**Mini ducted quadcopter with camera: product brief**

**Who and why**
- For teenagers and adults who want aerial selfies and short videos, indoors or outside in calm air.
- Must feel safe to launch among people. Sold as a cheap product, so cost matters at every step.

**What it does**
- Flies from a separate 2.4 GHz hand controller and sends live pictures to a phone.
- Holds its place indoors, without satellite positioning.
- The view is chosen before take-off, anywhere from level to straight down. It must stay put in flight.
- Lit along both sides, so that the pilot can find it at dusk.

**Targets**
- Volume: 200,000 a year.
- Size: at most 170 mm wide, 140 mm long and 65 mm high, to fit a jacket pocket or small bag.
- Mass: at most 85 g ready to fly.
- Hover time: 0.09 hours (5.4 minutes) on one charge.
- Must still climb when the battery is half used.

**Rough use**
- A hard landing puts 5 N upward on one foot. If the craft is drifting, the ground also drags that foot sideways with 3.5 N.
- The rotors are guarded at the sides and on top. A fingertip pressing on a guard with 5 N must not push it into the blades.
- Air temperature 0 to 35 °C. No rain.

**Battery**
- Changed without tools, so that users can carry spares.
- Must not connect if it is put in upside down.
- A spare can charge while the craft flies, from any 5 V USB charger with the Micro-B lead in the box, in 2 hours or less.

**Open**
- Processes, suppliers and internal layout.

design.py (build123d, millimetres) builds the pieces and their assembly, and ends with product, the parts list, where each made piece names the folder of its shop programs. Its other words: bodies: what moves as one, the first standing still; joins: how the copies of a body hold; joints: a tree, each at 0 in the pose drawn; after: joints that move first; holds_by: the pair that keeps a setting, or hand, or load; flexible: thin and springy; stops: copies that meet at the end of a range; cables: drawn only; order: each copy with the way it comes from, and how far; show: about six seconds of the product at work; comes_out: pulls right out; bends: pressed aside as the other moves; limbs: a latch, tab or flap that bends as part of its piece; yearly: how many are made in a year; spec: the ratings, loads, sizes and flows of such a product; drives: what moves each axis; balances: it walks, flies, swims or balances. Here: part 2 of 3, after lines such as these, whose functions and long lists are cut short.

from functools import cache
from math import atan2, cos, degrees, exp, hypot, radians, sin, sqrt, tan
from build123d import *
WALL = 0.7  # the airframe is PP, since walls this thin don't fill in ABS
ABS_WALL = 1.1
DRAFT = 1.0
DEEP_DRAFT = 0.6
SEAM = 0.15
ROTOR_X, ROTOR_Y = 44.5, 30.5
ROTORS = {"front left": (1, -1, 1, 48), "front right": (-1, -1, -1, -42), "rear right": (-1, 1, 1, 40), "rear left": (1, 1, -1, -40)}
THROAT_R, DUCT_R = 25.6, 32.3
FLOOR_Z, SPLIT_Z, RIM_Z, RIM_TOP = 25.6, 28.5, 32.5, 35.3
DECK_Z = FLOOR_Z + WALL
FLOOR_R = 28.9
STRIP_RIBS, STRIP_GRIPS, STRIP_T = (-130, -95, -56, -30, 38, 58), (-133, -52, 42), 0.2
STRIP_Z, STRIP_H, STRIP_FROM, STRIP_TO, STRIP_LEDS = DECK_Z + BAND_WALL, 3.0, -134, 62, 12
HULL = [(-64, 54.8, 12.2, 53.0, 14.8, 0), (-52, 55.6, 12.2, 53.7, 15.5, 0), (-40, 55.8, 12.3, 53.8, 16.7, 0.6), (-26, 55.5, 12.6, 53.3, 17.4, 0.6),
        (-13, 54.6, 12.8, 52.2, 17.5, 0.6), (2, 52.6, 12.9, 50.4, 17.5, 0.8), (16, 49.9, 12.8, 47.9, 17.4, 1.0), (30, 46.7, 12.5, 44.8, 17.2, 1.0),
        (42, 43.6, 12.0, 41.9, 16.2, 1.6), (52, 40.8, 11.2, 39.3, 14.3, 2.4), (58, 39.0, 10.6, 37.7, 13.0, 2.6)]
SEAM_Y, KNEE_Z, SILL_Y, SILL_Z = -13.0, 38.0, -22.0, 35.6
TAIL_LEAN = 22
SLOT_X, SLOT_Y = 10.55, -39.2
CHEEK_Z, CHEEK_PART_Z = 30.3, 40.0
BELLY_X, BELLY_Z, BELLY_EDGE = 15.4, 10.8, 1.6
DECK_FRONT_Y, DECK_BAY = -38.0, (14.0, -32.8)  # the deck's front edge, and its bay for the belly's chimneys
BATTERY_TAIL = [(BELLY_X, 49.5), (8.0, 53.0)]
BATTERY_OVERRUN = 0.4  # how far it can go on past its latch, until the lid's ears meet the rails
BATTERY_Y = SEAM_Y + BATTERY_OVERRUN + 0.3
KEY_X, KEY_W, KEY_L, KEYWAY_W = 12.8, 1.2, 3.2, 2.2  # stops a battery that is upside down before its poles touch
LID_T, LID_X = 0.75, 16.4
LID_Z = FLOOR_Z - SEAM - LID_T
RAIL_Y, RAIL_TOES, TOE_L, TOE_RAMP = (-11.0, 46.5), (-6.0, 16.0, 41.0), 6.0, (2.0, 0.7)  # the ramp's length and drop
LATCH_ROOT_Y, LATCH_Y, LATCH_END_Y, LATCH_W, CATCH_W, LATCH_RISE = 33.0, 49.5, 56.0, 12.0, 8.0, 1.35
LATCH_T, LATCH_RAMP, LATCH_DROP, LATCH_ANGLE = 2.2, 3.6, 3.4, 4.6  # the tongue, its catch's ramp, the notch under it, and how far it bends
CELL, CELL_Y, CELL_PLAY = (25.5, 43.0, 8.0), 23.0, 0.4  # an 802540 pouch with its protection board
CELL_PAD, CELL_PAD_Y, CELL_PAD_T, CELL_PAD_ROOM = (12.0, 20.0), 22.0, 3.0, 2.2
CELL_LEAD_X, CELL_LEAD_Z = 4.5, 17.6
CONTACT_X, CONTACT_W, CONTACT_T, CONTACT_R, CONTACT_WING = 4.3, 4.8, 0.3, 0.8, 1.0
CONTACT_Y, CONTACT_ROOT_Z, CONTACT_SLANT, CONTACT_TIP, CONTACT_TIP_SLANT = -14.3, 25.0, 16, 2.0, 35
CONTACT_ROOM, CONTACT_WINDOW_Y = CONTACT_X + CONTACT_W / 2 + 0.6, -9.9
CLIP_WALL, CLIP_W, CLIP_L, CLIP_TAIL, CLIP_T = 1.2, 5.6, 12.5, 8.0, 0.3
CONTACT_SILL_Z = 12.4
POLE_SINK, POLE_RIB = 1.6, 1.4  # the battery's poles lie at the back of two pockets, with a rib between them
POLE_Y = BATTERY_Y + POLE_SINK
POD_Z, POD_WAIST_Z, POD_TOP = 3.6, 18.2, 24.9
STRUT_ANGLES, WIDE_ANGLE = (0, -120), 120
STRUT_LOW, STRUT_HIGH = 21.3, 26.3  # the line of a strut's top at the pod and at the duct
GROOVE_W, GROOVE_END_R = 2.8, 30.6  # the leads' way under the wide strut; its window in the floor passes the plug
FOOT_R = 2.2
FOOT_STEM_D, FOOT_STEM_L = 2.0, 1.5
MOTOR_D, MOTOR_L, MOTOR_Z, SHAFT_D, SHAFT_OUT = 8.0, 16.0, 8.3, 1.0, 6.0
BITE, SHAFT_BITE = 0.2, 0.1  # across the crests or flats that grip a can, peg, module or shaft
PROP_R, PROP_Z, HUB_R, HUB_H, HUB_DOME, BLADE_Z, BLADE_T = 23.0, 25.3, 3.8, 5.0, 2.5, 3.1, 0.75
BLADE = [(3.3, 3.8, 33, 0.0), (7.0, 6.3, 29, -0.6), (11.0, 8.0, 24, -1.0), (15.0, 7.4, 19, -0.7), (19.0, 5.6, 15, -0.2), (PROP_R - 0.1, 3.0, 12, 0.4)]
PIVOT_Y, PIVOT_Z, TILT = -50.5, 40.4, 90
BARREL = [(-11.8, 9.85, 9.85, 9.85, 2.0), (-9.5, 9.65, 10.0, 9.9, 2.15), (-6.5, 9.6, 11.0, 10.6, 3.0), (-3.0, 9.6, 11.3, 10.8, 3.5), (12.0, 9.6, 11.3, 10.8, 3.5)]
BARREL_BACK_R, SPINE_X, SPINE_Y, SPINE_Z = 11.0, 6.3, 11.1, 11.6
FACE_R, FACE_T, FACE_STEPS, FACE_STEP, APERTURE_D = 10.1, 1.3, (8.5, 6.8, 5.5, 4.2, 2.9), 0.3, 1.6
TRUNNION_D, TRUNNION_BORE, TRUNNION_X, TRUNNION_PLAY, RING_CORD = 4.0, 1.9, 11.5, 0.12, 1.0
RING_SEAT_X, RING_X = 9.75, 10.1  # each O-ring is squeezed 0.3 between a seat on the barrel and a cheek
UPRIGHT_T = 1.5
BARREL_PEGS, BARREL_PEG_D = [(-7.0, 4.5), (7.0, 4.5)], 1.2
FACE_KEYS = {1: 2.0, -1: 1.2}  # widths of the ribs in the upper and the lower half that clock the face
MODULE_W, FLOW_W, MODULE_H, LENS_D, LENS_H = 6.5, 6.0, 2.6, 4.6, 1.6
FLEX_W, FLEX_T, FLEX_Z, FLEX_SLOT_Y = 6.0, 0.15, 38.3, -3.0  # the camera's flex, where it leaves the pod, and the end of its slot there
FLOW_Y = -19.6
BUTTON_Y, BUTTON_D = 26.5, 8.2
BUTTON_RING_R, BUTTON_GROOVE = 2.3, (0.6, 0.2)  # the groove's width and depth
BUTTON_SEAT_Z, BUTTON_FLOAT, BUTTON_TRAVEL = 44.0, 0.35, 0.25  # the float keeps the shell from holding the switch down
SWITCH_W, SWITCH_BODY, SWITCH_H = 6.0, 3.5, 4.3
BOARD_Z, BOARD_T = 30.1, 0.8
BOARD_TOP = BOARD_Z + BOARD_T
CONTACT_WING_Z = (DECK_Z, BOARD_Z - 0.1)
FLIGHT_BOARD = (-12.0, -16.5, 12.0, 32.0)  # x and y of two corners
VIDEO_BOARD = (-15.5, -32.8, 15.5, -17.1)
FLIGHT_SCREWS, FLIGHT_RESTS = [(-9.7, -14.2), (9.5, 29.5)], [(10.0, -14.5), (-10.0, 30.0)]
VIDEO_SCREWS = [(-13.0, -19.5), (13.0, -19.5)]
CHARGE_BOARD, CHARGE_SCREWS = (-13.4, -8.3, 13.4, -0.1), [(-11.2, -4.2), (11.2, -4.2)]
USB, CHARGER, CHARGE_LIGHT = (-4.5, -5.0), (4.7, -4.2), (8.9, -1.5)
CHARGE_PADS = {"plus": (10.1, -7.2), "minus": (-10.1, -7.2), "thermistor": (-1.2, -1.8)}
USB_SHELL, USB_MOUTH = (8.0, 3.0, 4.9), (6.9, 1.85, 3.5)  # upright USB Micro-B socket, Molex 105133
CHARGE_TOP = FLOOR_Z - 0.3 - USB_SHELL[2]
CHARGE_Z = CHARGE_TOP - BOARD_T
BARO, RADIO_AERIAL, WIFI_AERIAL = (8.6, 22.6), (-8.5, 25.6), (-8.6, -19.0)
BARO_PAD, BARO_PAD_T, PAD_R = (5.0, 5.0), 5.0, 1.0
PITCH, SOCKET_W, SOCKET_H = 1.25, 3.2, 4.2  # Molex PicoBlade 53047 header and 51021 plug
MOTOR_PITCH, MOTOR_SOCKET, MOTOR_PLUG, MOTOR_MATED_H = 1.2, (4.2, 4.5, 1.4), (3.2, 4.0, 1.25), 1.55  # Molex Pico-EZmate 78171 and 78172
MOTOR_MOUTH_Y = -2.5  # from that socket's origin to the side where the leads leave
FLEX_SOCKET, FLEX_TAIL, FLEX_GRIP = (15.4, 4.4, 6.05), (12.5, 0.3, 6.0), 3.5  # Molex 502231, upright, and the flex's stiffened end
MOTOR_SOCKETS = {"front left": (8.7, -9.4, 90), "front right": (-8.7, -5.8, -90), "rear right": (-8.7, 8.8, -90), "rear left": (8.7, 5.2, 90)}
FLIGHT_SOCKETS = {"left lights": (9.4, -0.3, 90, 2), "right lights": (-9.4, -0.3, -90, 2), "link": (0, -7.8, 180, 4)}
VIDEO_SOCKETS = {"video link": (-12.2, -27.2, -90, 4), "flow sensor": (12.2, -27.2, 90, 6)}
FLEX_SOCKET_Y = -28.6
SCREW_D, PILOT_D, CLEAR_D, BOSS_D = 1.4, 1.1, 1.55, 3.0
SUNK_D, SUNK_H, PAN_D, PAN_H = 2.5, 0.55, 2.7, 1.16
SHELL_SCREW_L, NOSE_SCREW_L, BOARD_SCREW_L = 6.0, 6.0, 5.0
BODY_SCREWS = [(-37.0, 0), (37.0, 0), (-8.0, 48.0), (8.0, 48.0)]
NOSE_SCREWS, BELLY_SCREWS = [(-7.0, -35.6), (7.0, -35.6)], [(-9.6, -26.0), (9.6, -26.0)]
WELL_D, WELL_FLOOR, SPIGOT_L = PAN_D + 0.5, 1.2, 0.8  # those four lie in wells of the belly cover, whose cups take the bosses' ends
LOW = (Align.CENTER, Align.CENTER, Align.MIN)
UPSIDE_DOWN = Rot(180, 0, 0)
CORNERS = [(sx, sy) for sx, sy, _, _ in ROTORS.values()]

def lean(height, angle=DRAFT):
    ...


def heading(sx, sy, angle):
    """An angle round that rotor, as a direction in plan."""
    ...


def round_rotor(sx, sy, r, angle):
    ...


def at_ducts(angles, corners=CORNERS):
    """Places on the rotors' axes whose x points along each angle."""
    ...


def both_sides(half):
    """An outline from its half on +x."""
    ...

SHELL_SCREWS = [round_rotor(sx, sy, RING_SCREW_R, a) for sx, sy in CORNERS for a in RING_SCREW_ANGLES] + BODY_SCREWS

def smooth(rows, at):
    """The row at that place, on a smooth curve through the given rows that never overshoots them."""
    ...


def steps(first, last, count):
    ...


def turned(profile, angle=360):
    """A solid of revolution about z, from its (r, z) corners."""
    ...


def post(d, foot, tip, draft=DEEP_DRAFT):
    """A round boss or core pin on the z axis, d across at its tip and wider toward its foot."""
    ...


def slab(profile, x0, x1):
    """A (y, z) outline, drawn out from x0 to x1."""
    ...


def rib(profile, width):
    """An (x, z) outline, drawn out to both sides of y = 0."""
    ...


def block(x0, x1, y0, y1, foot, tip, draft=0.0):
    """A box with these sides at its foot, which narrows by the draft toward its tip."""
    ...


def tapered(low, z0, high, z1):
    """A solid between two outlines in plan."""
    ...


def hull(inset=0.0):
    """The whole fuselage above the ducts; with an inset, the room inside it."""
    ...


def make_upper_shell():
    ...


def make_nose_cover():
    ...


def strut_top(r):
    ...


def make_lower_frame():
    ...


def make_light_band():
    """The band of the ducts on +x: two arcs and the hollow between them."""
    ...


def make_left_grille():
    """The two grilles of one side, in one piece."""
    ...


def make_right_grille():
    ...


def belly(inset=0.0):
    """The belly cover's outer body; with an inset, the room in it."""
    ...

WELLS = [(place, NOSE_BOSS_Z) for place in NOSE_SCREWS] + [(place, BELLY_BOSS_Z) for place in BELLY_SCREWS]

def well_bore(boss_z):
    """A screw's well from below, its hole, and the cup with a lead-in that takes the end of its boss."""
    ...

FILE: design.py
def make_belly_cover():
    wide = TRUNNION_D / 2 - 0.05
    with BuildPart() as wells:  # two are screwed to the deck, and two rise as chimneys to the nose's roof
        for place, boss_z in WELLS:
            with Locations(place):
                add(post(WELL_D + 2 * WALL, BELLY_Z, boss_z + SPIGOT_L))
        for x, y in NOSE_SCREWS:
            add(block(x - 1.6, x + 1.6, SLOT_Y + 0.3, y, BELLY_Z, CHEEK_Z, DEEP_DRAFT))
        add(belly(WALL / 2) + block(-20, 20, SLOT_Y, 0, FLOOR_Z, 60), mode=Mode.INTERSECT)
    with BuildPart() as inside:  # the uprights' roots and the flow sensor's pocket
        for sx in (-1, 1):
            add(block(sx * (SLOT_X + 0.3), sx * (SLOT_X + UPRIGHT_T), PIVOT_Y - wide, PIVOT_Y + wide, CHEEK_Z - 4, CHEEK_Z, DEEP_DRAFT))
        half = FLOW_W / 2 + 0.1 + WALL
        add(block(-half, half, FLOW_Y - half, FLOW_Y + half, BELLY_Z, BELLY_Z + WALL + LENS_H + 2.2, DEEP_DRAFT))
        add(belly(WALL / 2), mode=Mode.INTERSECT)
    with BuildPart() as room:
        add(belly(WALL))
        add(block(-SLOT_X - WALL, SLOT_X + WALL, -70, SLOT_Y + WALL, CHEEK_Z, BELLY_Z, -DEEP_DRAFT), mode=Mode.SUBTRACT)
    with BuildPart() as cover:
        add(belly())
        add(room.part, mode=Mode.SUBTRACT)
        add(inside.part)
        add(block(-20, 20, DECK_FRONT_Y - SEAM, 0, FLOOR_Z, CHEEK_Z + 1), mode=Mode.SUBTRACT)
        add(wells.part)
        add(block(-SLOT_X, SLOT_X, -70, SLOT_Y, CHEEK_Z, BELLY_Z, -DEEP_DRAFT), mode=Mode.SUBTRACT)
        add(block(KEY_X - KEY_W / 2, KEY_X + KEY_W / 2, SEAM_Y - 0.6, SEAM_Y + KEY_L, FLOOR_Z, BELLY_Z + WALL, DEEP_DRAFT))  # the battery's key
        # uprights that cradle the trunnions until the nose closes their bearings, and the stop of the camera's tilt
        upright = [(PIVOT_Y - wide + 0.05, CHEEK_Z - 0.3), (PIVOT_Y + wide - 0.05, CHEEK_Z - 0.3), (PIVOT_Y + wide - 0.17, PIVOT_Z - 1.3), (PIVOT_Y - wide + 0.17, PIVOT_Z - 1.3)]
        with BuildPart():
            for sx in (-1, 1):
                add(block(sx * SLOT_X, sx * (SLOT_X + UPRIGHT_T - 0.05), PIVOT_Y - 5, PIVOT_Y + 5, CHEEK_Z - 1, PIVOT_Z, DEEP_DRAFT))
            add(slab(upright, -15, 15), mode=Mode.INTERSECT)
            with Locations((0, PIVOT_Y, PIVOT_Z)):
                Cylinder(TRUNNION_D / 2 + TRUNNION_PLAY, 30, rotation=(0, 90, 0), mode=Mode.SUBTRACT)
        add(block(-1.5, 1.5, PIVOT_Y + FACE_R + 0.02, SLOT_Y + 0.4, CHEEK_Z - 2.6, CHEEK_Z))
        # the notch for the battery contacts, the module's seat with its four crush ribs, the lens's window and the screws' holes
        add(block(-CONTACT_ROOM, CONTACT_ROOM, SEAM_Y - 1.6, 0, CONTACT_SILL_Z, FLOOR_Z + 1, -DRAFT), mode=Mode.SUBTRACT)
        with Locations((0, FLOW_Y, BELLY_Z + WALL + LENS_H)):
            Box(FLOW_W + 0.2, FLOW_W + 0.2, 3, align=LOW, mode=Mode.SUBTRACT)
            with PolarLocations((FLOW_W - BITE) / 2 + 0.4, 4):
                add(turned([(0, 0), (0.4, 0), (0.4, 1.6), (0.15, 2.2), (0, 2.2)]))
        with Locations((0, FLOW_Y)):
            add(turned([(0, BELLY_Z), (2.2, BELLY_Z), (1.3, BELLY_Z + WALL), (LENS_D / 2 + 0.5, BELLY_Z + WALL), (LENS_D / 2 + 0.5, BELLY_Z + 4), (0, BELLY_Z + 4)]), mode=Mode.SUBTRACT)
        for place, boss_z in WELLS:
            with Locations(place):
                add(well_bore(boss_z), mode=Mode.SUBTRACT)
    return cover.part


def make_foot_tip():
    with BuildPart() as foot:
        with BuildSketch(Plane.XZ):
            with BuildLine():
                stem, top = FOOT_STEM_D / 2 + 0.05, POD_Z + FOOT_STEM_L
                toe = ThreePointArc((0.6, 0), (FOOT_R - 0.47, 0.47), (FOOT_R, 1.6))
                Polyline(toe @ 1, (FOOT_R, POD_Z), (stem, POD_Z), (stem, top), (stem + 0.35, top), (stem + 0.35, top + 0.3), (stem - 0.3, top + 1), (0, top + 1), (0, 0), toe @ 0)
            make_face()
        revolve(axis=Axis.Z)
    return foot.part


def make_power_button():
    """In place about the button's axis; its top is the shell's skin."""
    seat, tip = BUTTON_SEAT_Z - BUTTON_FLOAT, BOARD_TOP + SWITCH_H
    with BuildPart() as button:
        add(post(BUTTON_D - 0.1, seat, 52))
        with Locations((0, -BUTTON_Y)):
            add(hull(), mode=Mode.INTERSECT)
        add(post(BUTTON_D + 2, seat - ABS_WALL, seat))
        add(block(-0.6, 0.6, -BUTTON_D / 2 - 0.7, 0, seat, seat + 1.5))
        with BuildPart(mode=Mode.SUBTRACT):
            add(post(BUTTON_D - 2 * ABS_WALL - 0.1, seat - 2, 52))
            with Locations((0, -BUTTON_Y)):
                add(hull(ABS_WALL), mode=Mode.INTERSECT)
        add(post(2.0, smooth(HULL, BUTTON_Y)[1] - ABS_WALL / 2, tip))
        # a groove in its top: an open ring, and a stroke through the gap
        with BuildPart(mode=Mode.SUBTRACT):
            with BuildSketch(Plane.XY.offset(seat)):
                with BuildLine(mode=Mode.PRIVATE):
                    ring = CenterArc((0, 0), BUTTON_RING_R, 120, 300)
                SlotArc(ring, BUTTON_GROOVE[0])
                SlotCenterPoint((0, BUTTON_RING_R * 0.6), (0, BUTTON_RING_R * 1.1), BUTTON_GROOVE[0])
            extrude(amount=8)
            with Locations((0, -BUTTON_Y)):
                add(hull(BUTTON_GROOVE[1]), mode=Mode.SUBTRACT)
    return button.part


# ---------------------------------------------------------------- rotors

def blade_line(station):
    """The middle line of a blade's section, from trailing to leading edge, as y and z."""
    _, chord, pitch, sweep_y = station
    c, s = cos(radians(pitch)), sin(radians(pitch))
    return [(sweep_y + u * chord * c, BLADE_Z + u * chord * s + 0.04 * chord * (1 - 4 * u * u)) for u in (-0.5, -0.3, 0, 0.3, 0.5)]


def blade_stations():
    return [smooth(BLADE, r) for r in steps(BLADE[0][0], BLADE[-1][0], 9)]


def make_propeller(hand):
    """Its blades lie along x; it lifts when it turns anticlockwise (hand 1) or clockwise (-1)."""
    with BuildPart() as blade:
        for station in blade_stations():
            half = [BLADE_T / 2 / cos(radians(station[2])) * k for k in (0.65, 0.98, 1.05, 0.98, 0.65)]
            with BuildSketch(Plane.YZ.offset(station[0])):
                with BuildLine():
                    back = Spline([(y, z + h) for (y, z), h in zip(blade_line(station), half)])
                    face = Spline([(y, z - h) for (y, z), h in zip(blade_line(station), half)])
                    Line(back @ 0, face @ 0)
                    Line(back @ 1, face @ 1)
                make_face()
        loft()
    with BuildPart() as propeller:
        with BuildSketch(Plane.XZ):
            with BuildLine():
                top = HUB_H + HUB_DOME
                dome = ThreePointArc((HUB_R - 0.08, HUB_H), (HUB_R - 1.2, top - 0.9), (0.7, top))
                Polyline(dome @ 1, (0, top), (0, 0), (HUB_R, 0), dome @ 0)
            make_face()
        revolve(axis=Axis.Z)
        with PolarLocations(0, 2):
            add(blade.part)
        # the hollow under the hub, and the square bore with its lead-in, whose flats bite the shaft
        add(turned([(1.4, 0), (HUB_R - BLADE_T, 0), (HUB_R - BLADE_T - 0.12, HUB_H - 0.1), (2.3, HUB_H + 0.8), (1.5, HUB_H + 0.8)]), mode=Mode.SUBTRACT)
        Box(SHAFT_D - SHAFT_BITE, SHAFT_D - SHAFT_BITE, MOTOR_Z + MOTOR_L + SHAFT_OUT - PROP_Z, align=LOW, mode=Mode.SUBTRACT)
        add(turned([(0, 0), (0.7, 0), (0.4, 0.4), (0, 0.4)]), mode=Mode.SUBTRACT)
        if hand < 0:
            mirror(about=Plane.XZ, mode=Mode.REPLACE)
    return propeller.part


def make_propeller_a():
    return make_propeller(-1)


def make_propeller_b():
    return make_propeller(1)


CAN_WALL, SLEEVE_R, BUSH_R, BUSH_L, MAGNET_R, MAGNET_Z = 0.4, 1.15, 0.9, 1.6, 2.9, 4.6
CAP_H, COMMUTATOR_R, THRUST_Z, WINDING_T = 1.1, 0.9, 0.7, 0.45


def make_motor_can():
    r = MOTOR_D / 2
    return turned([(r - CAN_WALL, 0), (r - 0.15, 0), (r, 0.15), (r, MOTOR_L - 0.3), (r - 0.3, MOTOR_L), (SLEEVE_R, MOTOR_L), (SLEEVE_R, MOTOR_L - BUSH_L),
                   (SLEEVE_R + CAN_WALL, MOTOR_L - BUSH_L), (SLEEVE_R + CAN_WALL, MOTOR_L - CAN_WALL), (r - CAN_WALL, MOTOR_L - CAN_WALL)])


def make_motor_magnet():
    """The tubular magnet on the sleeve that holds both bushes."""
    return turned([(BUSH_R, MAGNET_Z), (MAGNET_R, MAGNET_Z), (MAGNET_R, MOTOR_L - 2.2), (SLEEVE_R, MOTOR_L - 2.2), (SLEEVE_R, MOTOR_L), (BUSH_R, MOTOR_L)])


def make_motor_bush():
    return turned([(SHAFT_D / 2 + 0.02, 0), (BUSH_R, 0), (BUSH_R, BUSH_L), (SHAFT_D / 2 + 0.02, BUSH_L)])


def make_motor_end_cap():
    """It takes the shaft's end load and carries the two brushes."""
    r = MOTOR_D / 2 - CAN_WALL
    with BuildPart() as cap:
        add(turned([(0, 0), (r, 0), (r, CAP_H), (1.3, CAP_H), (1.3, THRUST_Z), (0, THRUST_Z)]))
        with PolarLocations(0, 2):
            add(block(1.6, 2.4, COMMUTATOR_R - 0.2, COMMUTATOR_R + 0.5, CAP_H, CAP_H + 1.4))
            add(block(-0.8, 2.0, COMMUTATOR_R + 0.02, COMMUTATOR_R + 0.17, CAP_H + 0.6, CAP_H + 1.3))
    return cap.part


def make_motor_rotor():
    """Shaft, commutator and cup winding."""
    r, top, cup = SHAFT_D / 2, MOTOR_L + SHAFT_OUT, MAGNET_R + 0.12
    return turned([(0, THRUST_Z + 0.03), (r, THRUST_Z + 0.1), (r, CAP_H + 0.2), (COMMUTATOR_R, CAP_H + 0.2), (COMMUTATOR_R, MAGNET_Z - 1.4), (cup + WINDING_T, MAGNET_Z - 1.4),
                   (cup + WINDING_T, MOTOR_L - 1), (cup, MOTOR_L - 1), (cup, MAGNET_Z - 0.4), (r, MAGNET_Z - 0.4), (r, top - 0.2), (r - 0.2, top), (0, top)])


# ---------------------------------------------------------------- camera pod, about its pivot

def barrel_section(y, inset):
    _, wide, above, below, full = smooth(BARREL, y)
    edges = []
    for high in (above - inset, inset - below):
        points = []
        for t in steps(0, 180, 13):
            c, s = cos(radians(t)), abs(sin(radians(t)))
            reach = (abs(c) ** full + s**full) ** (-1 / full)
            z = high * s * reach
            points.append(Vector((wide - inset - lean(abs(z))) * c * reach, y, z))
        ways = [Vector(-lean(1), 0, way * high / abs(high)) for way in (1, -1)]
        edges.append(Edge.make_spline(points, ways, parameters=list(range(13))))
    return Wire(edges)


@cache
def barrel(inset=0.0):
    with BuildPart() as solid:
        add(Solid.make_loft([barrel_section(y, inset) for y in steps(BARREL[0][0], BARREL[-1][0], 16)]))
        with BuildSketch(Plane.YZ):
            Circle(BARREL_BACK_R - inset)
            with Locations((-8, 0)):
                Rectangle(16, 30)
        extrude(amount=15, both=True, mode=Mode.INTERSECT)
    return solid.part


def spine(inset=0.0):
    """The flat back of the barrel's top, which rests against the slot's rear wall."""
    with BuildPart() as solid:
        add(block(inset - SPINE_X, SPINE_X - inset, -6, SPINE_Y - inset, -inset, SPINE_Z - inset, DEEP_DRAFT))
        add(slab([(-6, SPINE_Z - 1.3 - inset), (-1, SPINE_Z + 0.1 - inset), (-1, 20), (-7, 20)], -10, 10), mode=Mode.SUBTRACT)
    return solid.part


def flex_slot():
    """The slot in the lower half through which the flex leaves at every tilt."""
    half = FLEX_W / 2 + 0.5
    return block(-half, half, FLEX_SLOT_Y, BARREL_BACK_R + 1, 0, -BARREL_BACK_R - 1, DRAFT)


def make_barrel(side):
    """The upper (1) or lower (-1) half, with half of each trunnion."""
    with BuildPart() as bosses:  # the pegs' bosses and the face's key
        with Locations(*BARREL_PEGS):
            add(post(BARREL_PEG_D + 2 * ABS_WALL + 0.1, side * 12, 0))
        mouth_y, mouth_r = BARREL[0][:2]
        add(block(-FACE_KEYS[side] / 2, FACE_KEYS[side] / 2, mouth_y + 0.4, mouth_y + 2, side * (mouth_r - 2 * ABS_WALL), side * mouth_r))
        add(barrel(ABS_WALL / 2) if side < 0 else spine(ABS_WALL / 2) + barrel(ABS_WALL / 2), mode=Mode.INTERSECT)
    with BuildPart() as half:
        add(barrel())
        if side > 0:
            add(spine())
        Cylinder(TRUNNION_D / 2, 2 * TRUNNION_X, rotation=(0, 90, 0))
        Cylinder(TRUNNION_D / 2 + RING_CORD - 0.1, 2 * RING_SEAT_X, rotation=(0, 90, 0))
        add(barrel(ABS_WALL), mode=Mode.SUBTRACT)
        if side > 0:
            add(spine(ABS_WALL), mode=Mode.SUBTRACT)
        Cylinder(TRUNNION_BORE / 2, 2 * TRUNNION_X, rotation=(0, 90, 0), mode=Mode.SUBTRACT)
        split(bisect_by=Plane.XY, keep=Keep.TOP if side > 0 else Keep.BOTTOM)
        add(bosses.part)
        if side < 0:
            add(flex_slot(), mode=Mode.SUBTRACT)
        with Locations(*BARREL_PEGS):
            r = BARREL_PEG_D / 2
            if side > 0:
                Cylinder(r + 0.03, 4.5, align=LOW, mode=Mode.SUBTRACT)
            else:
                add(turned([(0, 0), (r, 0), (r, 2.2), (r - 0.2, 2.5), (0, 2.5)]))
    return half.part


def make_upper_barrel():
    return make_barrel(1)


def make_lower_barrel():
    return make_barrel(-1)


FACE_FLOOR = FACE_T - 0.4 - FACE_STEP * (len(FACE_STEPS) - 1)
FACE_SEAT = FACE_FLOOR - ABS_WALL - LENS_H


def make_camera_face():
    """Its axis is z and it looks up; z = 0 lies on the barrel's mouth."""
    mouth = BARREL[0][1] - ABS_WALL - 0.15
    dish = [(r - 0.15 * k, FACE_T - 0.4 - FACE_STEP * (n - 1 + k)) for n, r in enumerate(FACE_STEPS) for k in (0, 1) if n]
    with BuildPart() as face:
        add(turned([(APERTURE_D / 2, FACE_FLOOR - ABS_WALL), (FACE_STEPS[-1] + 0.5, FACE_FLOOR - ABS_WALL), (mouth - ABS_WALL, -0.35), (mouth - ABS_WALL + 0.05, -1.6), (mouth - 0.3, -1.6),
                    (mouth, -1.2), (mouth + 0.05, 0), (FACE_R, 0), (FACE_R - 0.02, FACE_T - 0.3), (FACE_R - 0.3, FACE_T), (FACE_R - 0.8, FACE_T), (FACE_R - 1, FACE_T - 0.25),
                    (FACE_STEPS[0] + 0.3, FACE_T - 0.1), (FACE_STEPS[0], FACE_T - 0.4), *dish, (APERTURE_D / 2 + 0.2, FACE_FLOOR)]))
        with Locations((0, 0, FACE_FLOOR - 0.25)):
            with PolarLocations(APERTURE_D + 0.2, 6):
                Cylinder(0.4, 1, align=LOW, mode=Mode.SUBTRACT)
        # the notches for the barrel's keys, and the pocket of the camera module
        for side, width in FACE_KEYS.items():
            add(block(-width / 2 - 0.04, width / 2 + 0.04, side * (mouth - ABS_WALL - 0.3), side * FACE_R, -0.35, -2), mode=Mode.SUBTRACT)
        half = MODULE_W / 2 + 0.05
        add(block(-half - ABS_WALL, half + ABS_WALL, -half - ABS_WALL, half + ABS_WALL, FACE_FLOOR - 0.3, FACE_SEAT - 1.4, DEEP_DRAFT) - post(FACE_STEPS[-1] * 2, FACE_FLOOR - ABS_WALL, 2, 0))
        add(block(-half, half, -half, half, FACE_SEAT, FACE_SEAT - 2), mode=Mode.SUBTRACT)
        add(post(LENS_D + 1, FACE_SEAT, FACE_FLOOR - ABS_WALL), mode=Mode.SUBTRACT)
    return face.part


def lens_module(width):
    """A bought sensor; its lens looks up from z = 0."""
    with BuildPart() as module:
        add(block(-width / 2, width / 2, -width / 2, width / 2, 0, -MODULE_H))
        add(turned([(0, 0), (LENS_D / 2, 0), (LENS_D / 2, LENS_H - 0.1), (1.0, LENS_H - 0.1), (0.6, LENS_H - 0.4), (0, LENS_H - 0.3)]))
    return module.part


def make_camera_module():
    return lens_module(MODULE_W)


def make_flow_sensor():
    return lens_module(FLOW_W)


def make_friction_ring():
    with BuildPart() as ring:
        Torus((TRUNNION_D + RING_CORD) / 2, RING_CORD / 2)
    return ring.part


# ---------------------------------------------------------------- battery

CELL_Z = BELLY_Z + WALL


def battery_plan(inset, half_width=BELLY_X):
    (_, y0), (x1, y1) = BATTERY_TAIL
    return both_sides([(half_width - inset, BATTERY_Y + inset), (half_width - inset, y0 - inset * 0.7), (x1 - inset * 0.2, y1 - inset * 1.1)])


def battery_body(inset=0.0):
    """The cartridge: its sides have draft and its tail leans."""
    top = battery_plan(inset)
    depth = LID_Z - BELLY_Z - inset
    low = [(x - lean(depth, DEEP_DRAFT) * x / BELLY_X, y + lean(depth, DEEP_DRAFT) if y < 0 else y - lean(depth, TAIL_LEAN)) for x, y in top]
    with BuildPart() as solid:
        add(tapered(low, BELLY_Z + inset, top, LID_Z))
        fillet([e for e in solid.faces().sort_by(Axis.Z)[0].edges() if e.center().Y > 0], BELLY_EDGE - inset)
    return solid.part


def pole_pocket(sx, ahead=1.0):
    """The pocket in the battery's front, at whose back a pole lies."""
    return block(sx * POLE_RIB / 2, sx * (CONTACT_X + CLIP_W / 2 + 0.2), BATTERY_Y - ahead, POLE_Y, CELL_Z, LID_Z + 0.1, -DEEP_DRAFT)


def keyway():
    return block(KEY_X - KEYWAY_W / 2, KEY_X + KEYWAY_W / 2, BATTERY_Y - 1, SEAM_Y + KEY_L + BATTERY_OVERRUN + 0.3, BELLY_Z - 0.1, FLOOR_Z, DEEP_DRAFT)


def make_battery_case():
    wide, front, rear = CELL[0] / 2 + CELL_PLAY, CELL_Y - CELL[1] / 2 - CELL_PLAY, CELL_Y + CELL[1] / 2 + CELL_PLAY
    poles, inner = CONTACT_X + CLIP_W / 2 + 0.1, POLE_Y + CLIP_WALL
    with BuildPart() as fittings:
        # the wall steps back round the poles' pockets and round the keyway
        add(block(-poles - 1.1, poles + 1.1, BATTERY_Y, inner, BELLY_Z, LID_Z, DEEP_DRAFT))
        add(block(KEY_X - KEYWAY_W / 2 - WALL - 0.1, BELLY_X, BATTERY_Y, CHARGE_BOARD[1] - 0.1, BELLY_Z, LID_Z, DEEP_DRAFT))
        # a wall keeps the charger's heat from the cell, and ribs with a lead-in locate the cell
        add(block(-BELLY_X, BELLY_X, front - WALL - 0.15, front, BELLY_Z, CHARGE_Z, DEEP_DRAFT))
        with Locations(*[Pos(0, CELL_Y + y) * Rot(0, 0, turn) for y in (-11, 11) for turn in (0, 180)]):
            add(rib([(wide, BELLY_Z), (BELLY_X, BELLY_Z), (BELLY_X, CELL_Z + 2.8), (wide + 0.8, CELL_Z + 2.8), (wide, CELL_Z + 1.6)], WALL))
        for x in (-4, 4):
            add(slab([(rear, BELLY_Z), (rear + 4, BELLY_Z), (rear + 4, CELL_Z + 2.8), (rear + 0.8, CELL_Z + 2.8), (rear, CELL_Z + 1.6)], x - WALL / 2, x + WALL / 2))
        # the charge board lies on two bosses, and on two ribs under its socket, which take the plug's push
        with Locations(*CHARGE_SCREWS):
            add(post(BOSS_D - 0.1, BELLY_Z, CHARGE_Z))
        with Locations((USB[0] - 1.5, 0), (USB[0] + 1.5, 0)):
            add(block(-0.45, 0.45, CHARGE_BOARD[1] + 0.3, front - 0.4, BELLY_Z, CHARGE_Z, DEEP_DRAFT))
            add(block(-0.45, 0.45, POLE_Y + 0.5, CHARGE_BOARD[1] + 1, BELLY_Z, LID_Z - CLIP_TAIL - 0.5, DEEP_DRAFT))
        add(battery_body(WALL / 2), mode=Mode.INTERSECT)
    with BuildPart() as case:
        add(battery_body())
        add(battery_body(WALL), mode=Mode.SUBTRACT)
        add(fittings.part)
        # the pockets, the notches in which the lid shuts the contacts in, and those for the cell's leads
        for sx in (-1, 1):
            add(pole_pocket(sx), mode=Mode.SUBTRACT)
            add(block(sx * (poles - CLIP_W - 0.2), sx * poles, BATTERY_Y, inner + 1, LID_Z - CLIP_T - 0.12, LID_Z + 1), mode=Mode.SUBTRACT)
            add(block(sx * CELL_LEAD_X - 0.9, sx * CELL_LEAD_X + 0.9, front - 2, front + 1, CELL_LEAD_Z - 0.9, LID_Z), mode=Mode.SUBTRACT)
        add(keyway(), mode=Mode.SUBTRACT)
        with Locations(*[(x, y, CHARGE_Z) for x, y in CHARGE_SCREWS]):
            add(post(PILOT_D, 0, CELL_Z - CHARGE_Z, 0), mode=Mode.SUBTRACT)
            add(turned([(0, 0), (PILOT_D / 2 + 0.2, 0), (0, -PILOT_D / 2 - 0.2)]), mode=Mode.SUBTRACT)
        add(block(-LATCH_W / 2 - 0.4, LATCH_W / 2 + 0.4, LATCH_Y, LATCH_END_Y, LID_Z - LATCH_DROP, LID_Z + 1, -DEEP_DRAFT), mode=Mode.SUBTRACT)  # room for the latch to go down
    return case.part


def lid_lead_in(sx):
    """What is taken from under a front corner of the lid, so that it rides up the rails' toes."""
    return slab([(BATTERY_Y - 0.5, LID_Z), (BATTERY_Y + 2, LID_Z), (BATTERY_Y - 0.5, LID_Z + 0.4)], *sorted((sx * BELLY_X, sx * (LID_X + 0.5))))


def make_battery_lid():
    """Its edges run in the frame's rails, and a sprung tongue hooks 1.2 mm into the deck. A thumb frees it with 3 N and the catch's friction.."""
    top, half, catch = LID_Z + LID_T, LATCH_W / 2, CATCH_W / 2
    with BuildPart() as lid:
        with BuildSketch(Plane.XY.offset(LID_Z)) as plan:
            Polygon(*battery_plan(0, LID_X), align=None)
            chamfer(plan.vertices().sort_by(Axis.Y)[:2], 0.8)
        extrude(amount=LID_T)
        for sx in (-1, 1):
            # an ear that meets the rail's end, close to the latch
            add(block(sx * BELLY_X, sx * (LID_X + SEAM + WALL), RAIL_Y[1] + BATTERY_OVERRUN, BATTERY_TAIL[0][1] - 0.3, LID_Z, top))
            add(lid_lead_in(sx), mode=Mode.SUBTRACT)
            # ribs locate it on the case: inside the side walls, behind the poles' wall, and in the poles' pockets
            for y in (SEAM_Y + 9, CELL_Y, RAIL_TOES[-1]):
                add(block(sx * (BELLY_X - WALL - 0.1), sx * (BELLY_X - WALL - LID_T - 0.1), y - 3, y + 3, LID_Z, LID_Z - 1.2))
            for y in (POLE_Y - CLIP_T - 0.05 - LID_T, POLE_Y + CLIP_WALL + CLIP_T + 0.05):
                add(block(sx * CONTACT_X - 2, sx * CONTACT_X + 2, y, y + LID_T, LID_Z, LID_Z - 1.2))
        add(keyway(), mode=Mode.SUBTRACT)
        # the tongue and its catch
        add(block(-half - 1, half + 1, LATCH_ROOT_Y, LATCH_END_Y, LID_Z, top), mode=Mode.SUBTRACT)
        under, dish = top - LATCH_T, CELL_PAD_Y + CELL_PAD[1] / 2
        add(slab([(dish, under), (LATCH_END_Y - 1.2, under), (LATCH_END_Y - 1, under - 1), (LATCH_END_Y - 0.1, under - 1), (LATCH_END_Y, LID_Z), (LATCH_END_Y, top), (dish, top)], -half, half))
        add(slab([(LATCH_Y - LATCH_RAMP, top), (LATCH_Y, top), (LATCH_Y, top + LATCH_RISE), (LATCH_Y - 0.6, top + LATCH_RISE)], -catch, catch))
        # a dish squeezes the cell's pad; with a rib across each end it is the tongue's root
        x, y, floor = CELL_PAD[0] / 2 + 0.5, CELL_PAD[1] / 2 + 0.5, CELL_Z + CELL[2] + CELL_PAD_ROOM
        add(block(-x, x, CELL_PAD_Y - y, CELL_PAD_Y + y, LID_Z, floor, DRAFT))
        with Locations((0, CELL_PAD_Y - y + LID_T / 2), (0, CELL_PAD_Y + y - LID_T / 2)):
            add(rib(both_sides([(BELLY_X - WALL - 0.2, LID_Z), (BELLY_X - WALL - 0.2, LID_Z - 1.2), (x + 2, floor)]), LID_T))
        add(block(LID_T - x, x - LID_T, CELL_PAD_Y - y + LID_T, CELL_PAD_Y + y - LID_T, top, floor + LID_T, DRAFT), mode=Mode.SUBTRACT)
        # the charger's socket and light look out through it, and three slots let its heat out
        with BuildSketch(Plane.XY.offset(LID_Z)):
            with Locations(USB):
                RectangleRounded(USB_SHELL[0] + 0.4, USB_SHELL[1] + 0.4, 0.4)
            with Locations(CHARGE_LIGHT):
                Circle(0.5)
            with Locations(CHARGER):
                with GridLocations(2.4, 0, 3, 1):
                    SlotOverall(6, 1.1, rotation=90)
        extrude(amount=LID_T, mode=Mode.SUBTRACT)
    return lid.part


def make_cell():
    """A pouch, with its protection board taped across the front end."""
    with BuildPart() as cell:
        Box(*CELL, align=LOW)
        fillet(cell.edges().filter_by(Axis.Y), 2)
        add(block(-CELL[0] / 2, CELL[0] / 2, -CELL[1] / 2, -CELL[1] / 2 + 3.5, CELL[2] - 2.5, CELL[2]), mode=Mode.SUBTRACT)
    return cell.part


def make_cell_pad():
    """Foam that the lid squeezes onto the cell."""
    with BuildPart() as pad:
        with BuildSketch():
            RectangleRounded(*CELL_PAD, PAD_R)
        extrude(amount=CELL_PAD_T)
    return pad.part


def strip_of(corners, radius, thickness, width):
    """Bent strip along x = 0, from the (y, z) corners of its middle line."""
    with BuildPart() as strip:
        with BuildSketch(Plane.YZ):
            with BuildLine():
                FilletPolyline(*corners, radius=radius + thickness / 2)
            trace(line_width=thickness)
        extrude(amount=width / 2, both=True)
    return strip.part


def leaf_corners():
    """The bay contact's middle line; its bow touches the battery's contact."""
    slant, back, r = radians(CONTACT_SLANT), radians(CONTACT_TIP_SLANT), CONTACT_R + CONTACT_T / 2
    bow = POLE_Y - CLIP_T - CONTACT_T / 2 + r * (cos((back - slant) / 2) / cos((back + slant) / 2) - 1)
    z = CONTACT_ROOT_Z - (bow - CONTACT_Y) / tan(slant)
    return [(CONTACT_Y, BOARD_TOP + 0.8), (CONTACT_Y, CONTACT_ROOT_Z), (bow, z), (bow - CONTACT_TIP * sin(back), z - CONTACT_TIP * cos(back))]

def make_bay_contact():
    """Its wings stand on the deck, under the flight board, and set its height."""
    with BuildPart() as contact:
        add(strip_of(leaf_corners(), CONTACT_R, CONTACT_T, CONTACT_W))
        wide = CONTACT_W / 2 + CONTACT_WING
        add(block(-wide, wide, CONTACT_Y - CONTACT_T / 2, CONTACT_Y + CONTACT_T / 2, *CONTACT_WING_Z))
    return contact.part


def clip_corners():
    front, back, top = POLE_Y - CLIP_T / 2, POLE_Y + CLIP_WALL + CLIP_T / 2, LID_Z - CLIP_T / 2
    return [(front, LID_Z - CLIP_L), (front, top), (back, top), (back, LID_Z - CLIP_TAIL)]


def make_battery_contact():
    return strip_of(clip_corners(), CLIP_T, CLIP_T, CLIP_W)


# ---------------------------------------------------------------- electrics

def socket_pins(x, y, turn, poles):
    return [(x + PITCH * (k - (poles - 1) / 2) * cos(radians(turn)), y + PITCH * (k - (poles - 1) / 2) * sin(radians(turn))) for k in range(poles)]


def bare_board(corners, screws, sockets, slots=()):
    x0, y0, x1, y1 = corners
    with BuildPart() as board:
        with BuildSketch():
            with Locations(((x0 + x1) / 2, (y0 + y1) / 2)):
                RectangleRounded(x1 - x0, y1 - y0, 1)
            with Locations(*screws):
                Circle(CLEAR_D / 2, mode=Mode.SUBTRACT)
            with Locations(*[pin for socket in sockets.values() for pin in socket_pins(*socket)]):
                Circle(0.25, mode=Mode.SUBTRACT)
            for place in slots:
                with Locations(place):
                    SlotOverall(CONTACT_W + 0.4, 0.6, mode=Mode.SUBTRACT)
        extrude(amount=BOARD_T)
    return board.part


def make_flight_board():
    return bare_board(FLIGHT_BOARD, FLIGHT_SCREWS, FLIGHT_SOCKETS, [(sx * CONTACT_X, CONTACT_Y) for sx in (-1, 1)])


def make_video_board():
    return bare_board(VIDEO_BOARD, VIDEO_SCREWS, VIDEO_SOCKETS)


def make_charge_board():
    return bare_board(CHARGE_BOARD, CHARGE_SCREWS, {})


def make_usb_socket():
    wide, thick, deep = USB_MOUTH
    with BuildPart() as socket:
        Box(*USB_SHELL, align=LOW)
        fillet(socket.edges().filter_by(Axis.Z), 0.6)
        with BuildSketch(Plane.XY.offset(USB_SHELL[2])) as mouth:
            Rectangle(wide, thick)
            chamfer(mouth.vertices().group_by(Axis.Y)[0], 0.75)
            with Locations((0, 0.3)):
                Rectangle(5, 0.6, mode=Mode.SUBTRACT)
        extrude(amount=-deep, mode=Mode.SUBTRACT)
    return socket.part


def make_socket(poles):
    long = PITCH * (poles - 1) + 3
    with BuildPart() as socket:
        Box(long, SOCKET_W, SOCKET_H, align=LOW)
        add(block(0.5 - long / 2, long / 2 - 0.5, 0.5 - SOCKET_W / 2, SOCKET_W / 2 - 0.5, 1, SOCKET_H), mode=Mode.SUBTRACT)
        add(block(-0.5, 0.5, 0, SOCKET_W, 2, SOCKET_H), mode=Mode.SUBTRACT)
        with Locations(*[(x, y, -2) for x, y in socket_pins(0, 0, 0, poles)]):
            Cylinder(0.2, 2, align=LOW)
    return socket.part


PLUG_TOP = SOCKET_H + 1.2


def make_plug(poles):
    long = PITCH * (poles - 1) + 3
    with BuildPart() as plug:
        add(block(0.49 - long / 2, long / 2 - 0.49, 0.49 - SOCKET_W / 2, SOCKET_W / 2 - 0.49, 1, SOCKET_H))
        add(block(-0.4, 0.4, 0, SOCKET_W / 2, 2.2, SOCKET_H))
        add(block(-long / 2, long / 2, 0.3 - SOCKET_W / 2, SOCKET_W / 2 - 0.3, SOCKET_H, PLUG_TOP))
    return plug.part


def make_motor_socket():
    """The plug is pressed in from above; its leads leave toward -y, and pin 1 is on -x."""
    (wide, long, high), (plug_w, plug_l, plug_h) = MOTOR_SOCKET, MOTOR_PLUG
    with BuildPart() as socket:
        add(block(-wide / 2, wide / 2, MOTOR_MOUTH_Y, MOTOR_MOUTH_Y + long, 0, high))
        add(block(0.01 - plug_w / 2, plug_w / 2 - 0.01, MOTOR_MOUTH_Y + 0.21, MOTOR_MOUTH_Y + plug_l + 0.19, MOTOR_MATED_H - plug_h, high), mode=Mode.SUBTRACT)
        add(block(-MOTOR_PITCH, MOTOR_PITCH, MOTOR_MOUTH_Y, 0, MOTOR_MATED_H - plug_h + 0.2, high), mode=Mode.SUBTRACT)
    return socket.part


def make_motor_plug():
    wide, long, high = MOTOR_PLUG
    with BuildPart() as plug:
        add(block(-wide / 2, wide / 2, MOTOR_MOUTH_Y + 0.2, MOTOR_MOUTH_Y + 0.2 + long, MOTOR_MATED_H - high, MOTOR_MATED_H))
        add(block(0.1 - MOTOR_PITCH, MOTOR_PITCH - 0.1, MOTOR_MOUTH_Y, 0, MOTOR_MATED_H - high + 0.2, MOTOR_MATED_H))  # its key
    return plug.part


def make_flex_socket():
    (wide, long, high), (tail_w, tail_t, _) = FLEX_SOCKET, FLEX_TAIL
    with BuildPart() as socket:
        with Locations((0, -0.7)):
            Box(wide, long, high, align=LOW)
        with Locations((0, 0, high - FLEX_GRIP)):
            Box(tail_w, tail_t - 0.02, FLEX_GRIP, align=LOW, mode=Mode.SUBTRACT)
    return socket.part


def make_flex_tail():
    with BuildPart() as tail:
        with Locations((0, 0, FLEX_SOCKET[2] - FLEX_GRIP)):
            Box(*FLEX_TAIL, align=LOW)
    return tail.part


def make_switch_body():
    with BuildPart() as body:
        Box(SWITCH_W, SWITCH_W, SWITCH_BODY, align=LOW)
        with Locations((0, 0, SWITCH_BODY - 1.5)):
            Cylinder(1.8, 2, align=LOW, mode=Mode.SUBTRACT)
        with Locations(*[(sx * 3.7, sy * 2.25) for sx, sy in CORNERS]):
            Box(1.6, 0.7, 0.3, align=LOW)
    return body.part


def make_switch_plunger():
    return post(3.5, SWITCH_BODY - 1.5 + BUTTON_TRAVEL, SWITCH_H, 0)


def make_led_strip():
    """Flex on edge, its LEDs facing out; the arc is centred on x."""
    arc = STRIP_TO - STRIP_FROM
    with BuildPart() as strip:
        with Locations(Rot(0, 0, -arc / 2)):
            add(turned([(FLOOR_R, 0), (FLOOR_R + STRIP_T, 0), (FLOOR_R + STRIP_T, STRIP_H), (FLOOR_R, STRIP_H)], arc))
        with Locations((0, 0, STRIP_H / 2)):
            with PolarLocations(FLOOR_R + 0.4, STRIP_LEDS, start_angle=(arc / STRIP_LEDS - arc) / 2, angular_range=arc):
                Box(0.5, 1.6, 0.8)
    return strip.part


def make_barometer_pad():
    with BuildPart() as pad:
        with BuildSketch():
            RectangleRounded(*BARO_PAD, PAD_R)
        extrude(amount=BARO_PAD_T)
    return pad.part


def cross_recess(z, way):
    with BuildPart() as recess:
        with BuildSketch(Plane.XY.offset(z)):
            Rectangle(1.5, 0.35)
            Rectangle(0.35, 1.5)
        extrude(amount=way * 0.5)
    return recess.part


def make_sunk_screw():
    r = SCREW_D / 2
    with BuildPart() as screw:
        add(turned([(0, 0), (SUNK_D / 2, 0), (r, -SUNK_H), (r, 0.3 - SHELL_SCREW_L), (0.45, -SHELL_SCREW_L), (0, -SHELL_SCREW_L)]))
        add(cross_recess(0, -1), mode=Mode.SUBTRACT)
    return screw.part


def make_pan_screw(length):
    r = SCREW_D / 2
    with BuildPart() as screw:
        add(turned([(0, PAN_H), (0.95, PAN_H), (PAN_D / 2, 0.67), (PAN_D / 2, 0), (r, 0), (r, 1.12 - length), (0.15, -length), (0, -length)]))
        add(cross_recess(PAN_H, -1), mode=Mode.SUBTRACT)
    return screw.part


# ---------------------------------------------------------------- places

ROTOR_PLACES = {name: Pos(sx * ROTOR_X, sy * ROTOR_Y) for name, (sx, sy, _, _) in ROTORS.items()}
MOTORS = [place * Pos(0, 0, MOTOR_Z) for place in ROTOR_PLACES.values()]
PIVOT = Pos(0, PIVOT_Y, PIVOT_Z)
FACE = PIVOT * Pos(0, BARREL[0][0], 0) * Rot(90, 0, 0)
SOCKETS = FLIGHT_SOCKETS | VIDEO_SOCKETS
MOTOR_SOCKET_PLACES = {name: Pos(x, y, BOARD_TOP) * Rot(0, 0, turn) for name, (x, y, turn) in MOTOR_SOCKETS.items()}
BOARD_SCREWS = [Pos(x, y, BOARD_TOP) for x, y in FLIGHT_SCREWS + VIDEO_SCREWS] + [Pos(x, y, CHARGE_TOP) for x, y in CHARGE_SCREWS]


def propellers(hand):
    return [ROTOR_PLACES[name] * Pos(0, 0, PROP_Z) * Rot(0, 0, angle) for name, (_, _, way, angle) in ROTORS.items() if way == hand]


def sockets(poles):
    return [Pos(x, y, BOARD_TOP) * Rot(0, 0, turn) for x, y, turn, n in SOCKETS.values() if n == poles]


if __name__ == "__main__":
    can, magnet, bush, end_cap, rotor = make_motor_can(), make_motor_magnet(), make_motor_bush(), make_motor_end_cap(), make_motor_rotor()
    propeller_a, propeller_b, foot, band, strip = make_propeller_a(), make_propeller_b(), make_foot_tip(), make_light_band(), make_led_strip()
    ring, leaf, clip, motor_socket, motor_plug = make_friction_ring(), make_bay_contact(), make_battery_contact(), make_motor_socket(), make_motor_plug()
    socket, plug = {n: make_socket(n) for n in (2, 4, 6)}, {n: make_plug(n) for n in (2, 4, 6)}
    shell_screw, nose_screw, board_screw = make_sunk_screw(), make_pan_screw(NOSE_SCREW_L), make_pan_screw(BOARD_SCREW_L)
    assembly = Compound(children=[
        make_lower_frame(),  # Lower frame-1
        make_upper_shell(),  # Upper shell-1
        make_nose_cover(),  # Nose cover-1
        make_belly_cover(),  # Belly cover-1
        make_left_grille(),  # Left grille-1
        make_right_grille(),  # Right grille-1
        *[Rot(0, 0, turn) * band for turn in (0, 180)],  # Light band
        *[place * Pos(0, 0, STRIP_Z) * strip for place in at_ducts([(STRIP_FROM + STRIP_TO) / 2])],  # LED strip
        *[place * foot for place in ROTOR_PLACES.values()],  # Foot tip
        *[place * can for place in MOTORS],  # Motor can
        *[place * magnet for place in MOTORS],  # Motor magnet
        *[place * Pos(0, 0, z) * bush for place in MOTORS for z in (MAGNET_Z, MOTOR_L - BUSH_L)],  # Motor bush
        *[place * end_cap for place in MOTORS],  # Motor end cap
        *[place * rotor for place in MOTORS],  # Motor rotor
        *[place * propeller_a for place in propellers(-1)],  # Propeller A
        *[place * propeller_b for place in propellers(1)],  # Propeller B
        PIVOT * make_upper_barrel(),  # Upper barrel-1
        PIVOT * make_lower_barrel(),  # Lower barrel-1
        FACE * make_camera_face(),  # Camera face-1
        FACE * Pos(0, 0, FACE_SEAT) * make_camera_module(),  # Camera module-1
        Pos(0, FLOW_Y, BELLY_Z + WALL + LENS_H) * UPSIDE_DOWN * make_flow_sensor(),  # Flow sensor-1
        *[PIVOT * Pos(sx * RING_X, 0, 0) * Rot(0, 90, 0) * ring for sx in (1, -1)],  # Friction ring
        Pos(0, 0, BOARD_Z) * make_flight_board(),  # Flight board-1
        Pos(0, 0, BOARD_Z) * make_video_board(),  # Video board-1
        *[place * motor_socket for place in MOTOR_SOCKET_PLACES.values()],  # Motor socket
        *[place * motor_plug for place in MOTOR_SOCKET_PLACES.values()],  # Motor plug
        Pos(0, FLEX_SOCKET_Y, BOARD_TOP) * make_flex_socket(),  # Flex socket-1
        Pos(0, FLEX_SOCKET_Y, BOARD_TOP) * make_flex_tail(),  # Flex tail-1
        *[place * socket[2] for place in sockets(2)],  # Two pole socket
        *[place * socket[4] for place in sockets(4)],  # Four pole socket
        *[place * socket[6] for place in sockets(6)],  # Six pole socket
        *[place * plug[2] for place in sockets(2)],  # Two pole plug
        *[place * plug[4] for place in sockets(4)],  # Four pole plug
        *[place * plug[6] for place in sockets(6)],  # Six pole plug
        Pos(*BARO, BOARD_TOP) * make_barometer_pad(),  # Barometer pad-1
        Pos(0, BUTTON_Y, BOARD_TOP) * make_switch_body(),  # Switch body-1
        Pos(0, BUTTON_Y, BOARD_TOP) * make_switch_plunger(),  # Switch plunger-1
        Pos(0, BUTTON_Y) * make_power_button(),  # Power button-1
        *[Pos(sx * CONTACT_X, 0) * leaf for sx in (1, -1)],  # Bay contact
        make_battery_case(),  # Battery case-1
        make_battery_lid(),  # Battery lid-1
        Pos(0, 0, CHARGE_Z) * make_charge_board(),  # Charge board-1
        Pos(*USB, CHARGE_TOP) * make_usb_socket(),  # USB socket-1
        Pos(0, CELL_Y, CELL_Z) * make_cell(),  # Cell-1
        Pos(0, CELL_PAD_Y, CELL_Z + CELL[2]) * make_cell_pad(),  # Cell pad-1
        *[Pos(sx * CONTACT_X, 0) * clip for sx in (1, -1)],  # Battery contact
        *[Pos(x, y, FLOOR_Z) * UPSIDE_DOWN * shell_screw for x, y in SHELL_SCREWS],  # Shell screw
        *[Pos(*place, boss_z - WELL_FLOOR) * UPSIDE_DOWN * nose_screw for place, boss_z in WELLS],  # Nose screw
        *[place * board_screw for place in BOARD_SCREWS],  # Board screw
    ])


# ---------------------------------------------------------------- cables

LEAD_D, MOTOR_LEAD_D, CELL_LEAD_D = 0.6, 0.7, 1.4  # AWG 30, 28 and 20 over the insulation
PLUG_Z = BOARD_TOP + PLUG_TOP
UP, DOWN = (0, 0, 1), (0, 0, -1)


def cable(d, colour, *stations, body="airframe"):
    """Each station is a point and the cable's direction there, and its body if that is another than the cable's."""
    return {"d": d, "finish": colour + " plastic", "through": [[s[2] if len(s) > 2 else body, [round(v, 2) for v in s[0]], [round(v, 2) for v in s[1]]] for s in stations]}


def motor_lead(name, pole, colour):
    """From the end cap, up the pod's slot, under the wide strut and through the floor; the fitted plug passes slot and window. Pole 0 is plus, on pin 1."""
    sx, sy, _, _ = ROTORS[name]
    way = radians(heading(sx, sy, WIDE_ANGLE))
    x, y, z = (MOTOR_SOCKET_PLACES[name] * Pos((pole - 0.5) * MOTOR_PITCH, MOTOR_MOUTH_Y, MOTOR_MATED_H - 0.55)).position
    aside = (0.5 - pole) * MOTOR_LEAD_D
    at = lambda r, z: (sx * ROTOR_X + r * cos(way) - aside * sin(way), sy * ROTOR_Y + r * sin(way) + aside * cos(way), z)
    along = lambda out, up: (out * cos(way), out * sin(way), up)
    groove = lambda r: (at(r, strut_top(r) - WALL - 0.5), along(1, strut_top(1) - strut_top(0)))
    return cable(MOTOR_LEAD_D, colour, (at(0.3, MOTOR_Z), DOWN), (at(2.5, MOTOR_Z - 2.2), along(1, 0)), (at(MOTOR_D / 2 + 0.7, MOTOR_Z), UP), (at(MOTOR_D / 2 + 0.5, STRUT_LOW - 3.6), UP),
                 groove(6.8), groove(THROAT_R + WALL - 0.4), (at(GROOVE_END_R - 0.8, DECK_Z + 1), along(1, 1)),
                 ((sx * 24, sy * 3.6 - sx * aside, 30.5), (-sx, 0, 0.3)), ((sx * 15, y, z + 0.3), (-sx, 0, 0)), ((x, y, z), (-sx, 0, 0)))


def light_lead(sx, sy, pole, colour):
    """From a strip's end, between the ducts and round the waist's boss to the plug that both strips share."""
    x, y = socket_pins(*SOCKETS["left lights" if sx > 0 else "right lights"])[pole]
    z, end = STRIP_Z + 0.8 + 1.4 * pole, radians(heading(sx, sy, STRIP_TO + 90))
    return cable(LEAD_D, colour, ((*round_rotor(sx, sy, FLOOR_R + 0.1, STRIP_TO), z), (cos(end), sin(end), 0)), ((sx * ROTOR_X, sy * 2, z), (-sx, 0, 0)),
                 ((sx * BODY_SCREWS[1][0], sy * 2.6, z + 0.5), (-sx, 0, 0.1)), ((sx * 26, sy * 0.9, z + 3), (-sx, 0, 0.25)),
                 ((sx * 16.5, y + sy * 0.3, 35.8), (-sx, 0, 1)), ((x + sx * 2.6, y + sy * 0.3, PLUG_Z + 2.6), (-sx, 0, 0)), ((x, y + sy * 0.3, PLUG_Z), DOWN))


def battery_leads(sx, colour):
    """The cell's lead passes under the charge board, the charger's over it. Both are soldered to one contact's tail, and to the board before the lid goes on."""
    x, tail, front = sx * CELL_LEAD_X, clip_corners()[-1][0] + CLIP_T / 2, CELL_Y - CELL[1] / 2
    pad = CHARGE_PADS["plus" if sx > 0 else "minus"]
    return [cable(CELL_LEAD_D, colour, ((x, front + 3.5, CELL_LEAD_Z + 0.3), (0, -1, 0)), ((x, front - 1, CELL_LEAD_Z), (0, -1, 0)), ((x, tail, CELL_LEAD_Z), (0, -1, 0)), body="battery"),
            cable(LEAD_D, colour, ((*pad, CHARGE_TOP), UP), ((sx * (CONTACT_X + 2), tail, CHARGE_TOP + 2.3), (-sx, -0.8, 0)), body="battery")]


def thermistor_lead():
    """From the thermistor on the cell, whose other end is the cell's minus, over the wall to the charger."""
    (x, y), front = CHARGE_PADS["thermistor"], CELL_Y - CELL[1] / 2
    return cable(LEAD_D, "white", ((x, front + 3.5, CELL_LEAD_Z + 0.8), (0, -1, 1)), ((x, y + 2.4, CHARGE_TOP + 2.2), (0, -1, 0)), ((x, y, CHARGE_TOP), DOWN), body="battery")


def harness():
    """Four cores, each between the pins of one number."""
    pins = zip(socket_pins(*SOCKETS["link"]), socket_pins(*SOCKETS["video link"]), ("red", "white", "yellow", "black"))
    return [cable(LEAD_D, colour, ((*a, PLUG_Z), UP), (((a[0] + b[0]) / 2, (a[1] + b[1]) / 2, PLUG_Z + 9.5), (b[0] - a[0], b[1] - a[1], 0)), ((*b, PLUG_Z), DOWN)) for a, b, colour in pins]


def camera_flex():
    """It bends about the pivot, and leaves by the barrel's slot and the notch in the nose."""
    back, top = PIVOT_Y + BARREL[0][0] - FACE_SEAT + MODULE_H, BOARD_TOP + FLEX_SOCKET[2] - FLEX_GRIP + FLEX_TAIL[2]
    return cable(FLEX_T, "#c8862a", ((0, back, PIVOT_Z - 2), (0, 1, 0.6), "camera"), ((0, PIVOT_Y, PIVOT_Z), (0, 1, -0.1)), ((0, SLOT_Y, FLEX_Z), (0, 1, 0)),
                 ((0, SLOT_Y + 3.5, top + 2), UP), ((0, FLEX_SOCKET_Y - 3.3, top + 5.5), (0, 1, 0)), ((0, FLEX_SOCKET_Y, top), DOWN))


def flow_lead():
    """A bundle of six cores, three of them wide. It is laid into the deck's open bay as the belly cover goes on."""
    x, y, _, _ = SOCKETS["flow sensor"]
    top, rise_y = BELLY_Z + WALL + LENS_H + MODULE_H, DECK_FRONT_Y + 1.2
    return cable(3 * LEAD_D, "black", ((0, FLOW_Y - 1.5, top), (0, -0.8, 1)), ((3.5, FLOW_Y - 8.5, top + 4), (0.8, -1, 0.2)), ((9.8, rise_y + 4.6, top + 6), (1, -0.7, 0.6)),
                 ((x + 0.5, rise_y, BOARD_Z), (0, -0.1, 1)), ((x + 0.5, rise_y - 0.6, PLUG_Z + 1.5), UP), ((x, (rise_y + y) / 2, PLUG_Z + 7), (0, 1, 0)), ((x, y + 0.8, PLUG_Z), DOWN))


def aerial(x, y, way):
    """A quarter wave of wire for 2.4 GHz, laid over the boards."""
    dx, dy = way
    return cable(0.5, "white", ((x, y, BOARD_TOP), UP), ((x + dx * 4, y + dy * 4, 42), (dx, dy, 0)), ((x + dx * 22, y + dy * 22, 43), (dx, dy, 0)))


# ---------------------------------------------------------------- product

def copies(piece, count):
    return [f"{piece}-{n + 1}" for n in range(count)]


def screw_thread(start, length):
    return [{"male": True, "d": SCREW_D, "pitch": -0.45, "from": [0, 0, -start], "to": [0, 0, -length]}]


def moulded(folder, material, finish):
    return {"folder": folder, "material": material, "finish": finish}


GREY, DARK = "#b4b4b8 plastic", "#2e3034 plastic"
MOTOR = "coreless brushed motor 816, 3.7 V, 2.7 A at full thrust, 0.4 ohm, 50000 rpm, 1 mm shaft, AWG 28 leads, two of each hand"
MOTOR_COLOURS = {1: ("red", "blue"), -1: ("white", "black")}  # plus and minus, by the hand
SWITCH = "tactile switch 6 x 6 x 4.3, 12 V 50 mA"
POLES = {2: "Two", 4: "Four", 6: "Six"}
PROPELLERS = ["Propeller B-1", "Propeller A-1", "Propeller B-2", "Propeller A-2"]
SOCKET_COPIES = {name: f"{POLES[s[3]]} pole socket-{[k for k, v in SOCKETS.items() if v[3] == s[3]].index(name) + 1}" for name, s in SOCKETS.items()}
PLUG_COPIES = {name: copy.replace("socket", "plug") for name, copy in SOCKET_COPIES.items()}
CAMERA = ["Upper barrel-1", "Lower barrel-1", "Camera face-1", "Camera module-1", *copies("Friction ring", 2)]
BATTERY = ["Battery case-1", "Battery lid-1", "Cell-1", "Cell pad-1", *copies("Battery contact", 2), "Charge board-1", "USB socket-1", "Board screw-5", "Board screw-6"]
ABOVE, BELOW = [0, 0, 1], [0, 0, -1]

product = {
    "name": "Mini ducted quadcopter with camera",
    "yearly": 200000,
    "pieces": {
        "Lower frame": moulded("lower_frame", "PP", GREY),
        "Upper shell": moulded("upper_shell", "PP", GREY),
        "Nose cover": moulded("nose_cover", "PP", GREY),
        "Belly cover": moulded("belly_cover", "PP", GREY),
        "Left grille": moulded("left_grille", "ABS", GREY),
        "Right grille": moulded("right_grille", "ABS", GREY),
        "Light band": moulded("light_band", "PP", "#7fe3ff plastic"),
        "Propeller A": moulded("propeller_a", "PP", "black plastic"),
        "Propeller B": moulded("propeller_b", "PP", "black plastic"),
        "Foot tip": moulded("foot_tip", "silicone", "#dcdcdc plastic"),
        "Upper barrel": moulded("upper_barrel", "ABS", DARK),
        "Lower barrel": moulded("lower_barrel", "ABS", DARK),
        "Camera face": moulded("camera_face", "ABS", "#44484e plastic"),
        "Power button": moulded("power_button", "ABS", GREY),
        "Battery case": moulded("battery_case", "PP", GREY),
        "Battery lid": moulded("battery_lid", "PP", GREY),
        "Bay contact": {"folder": "bay_contact", "material": "phosphor bronze", "finish": "gold", "flexible": True},
        "Battery contact": {"folder": "battery_contact", "material": "brass C260", "finish": "gold"},
        "Flight board": {"folder": "flight_board", "material": "FR4", "finish": "green plastic"},
        "Video board": {"folder": "video_board", "material": "FR4", "finish": "blue plastic"},
        "Charge board": {"folder": "charge_board", "material": "FR4", "finish": "green plastic"},
        "Barometer pad": {"folder": "barometer_pad", "material": "foam", "finish": "black foam"},
        "Cell pad": {"folder": "cell_pad", "material": "foam", "finish": "black foam"},
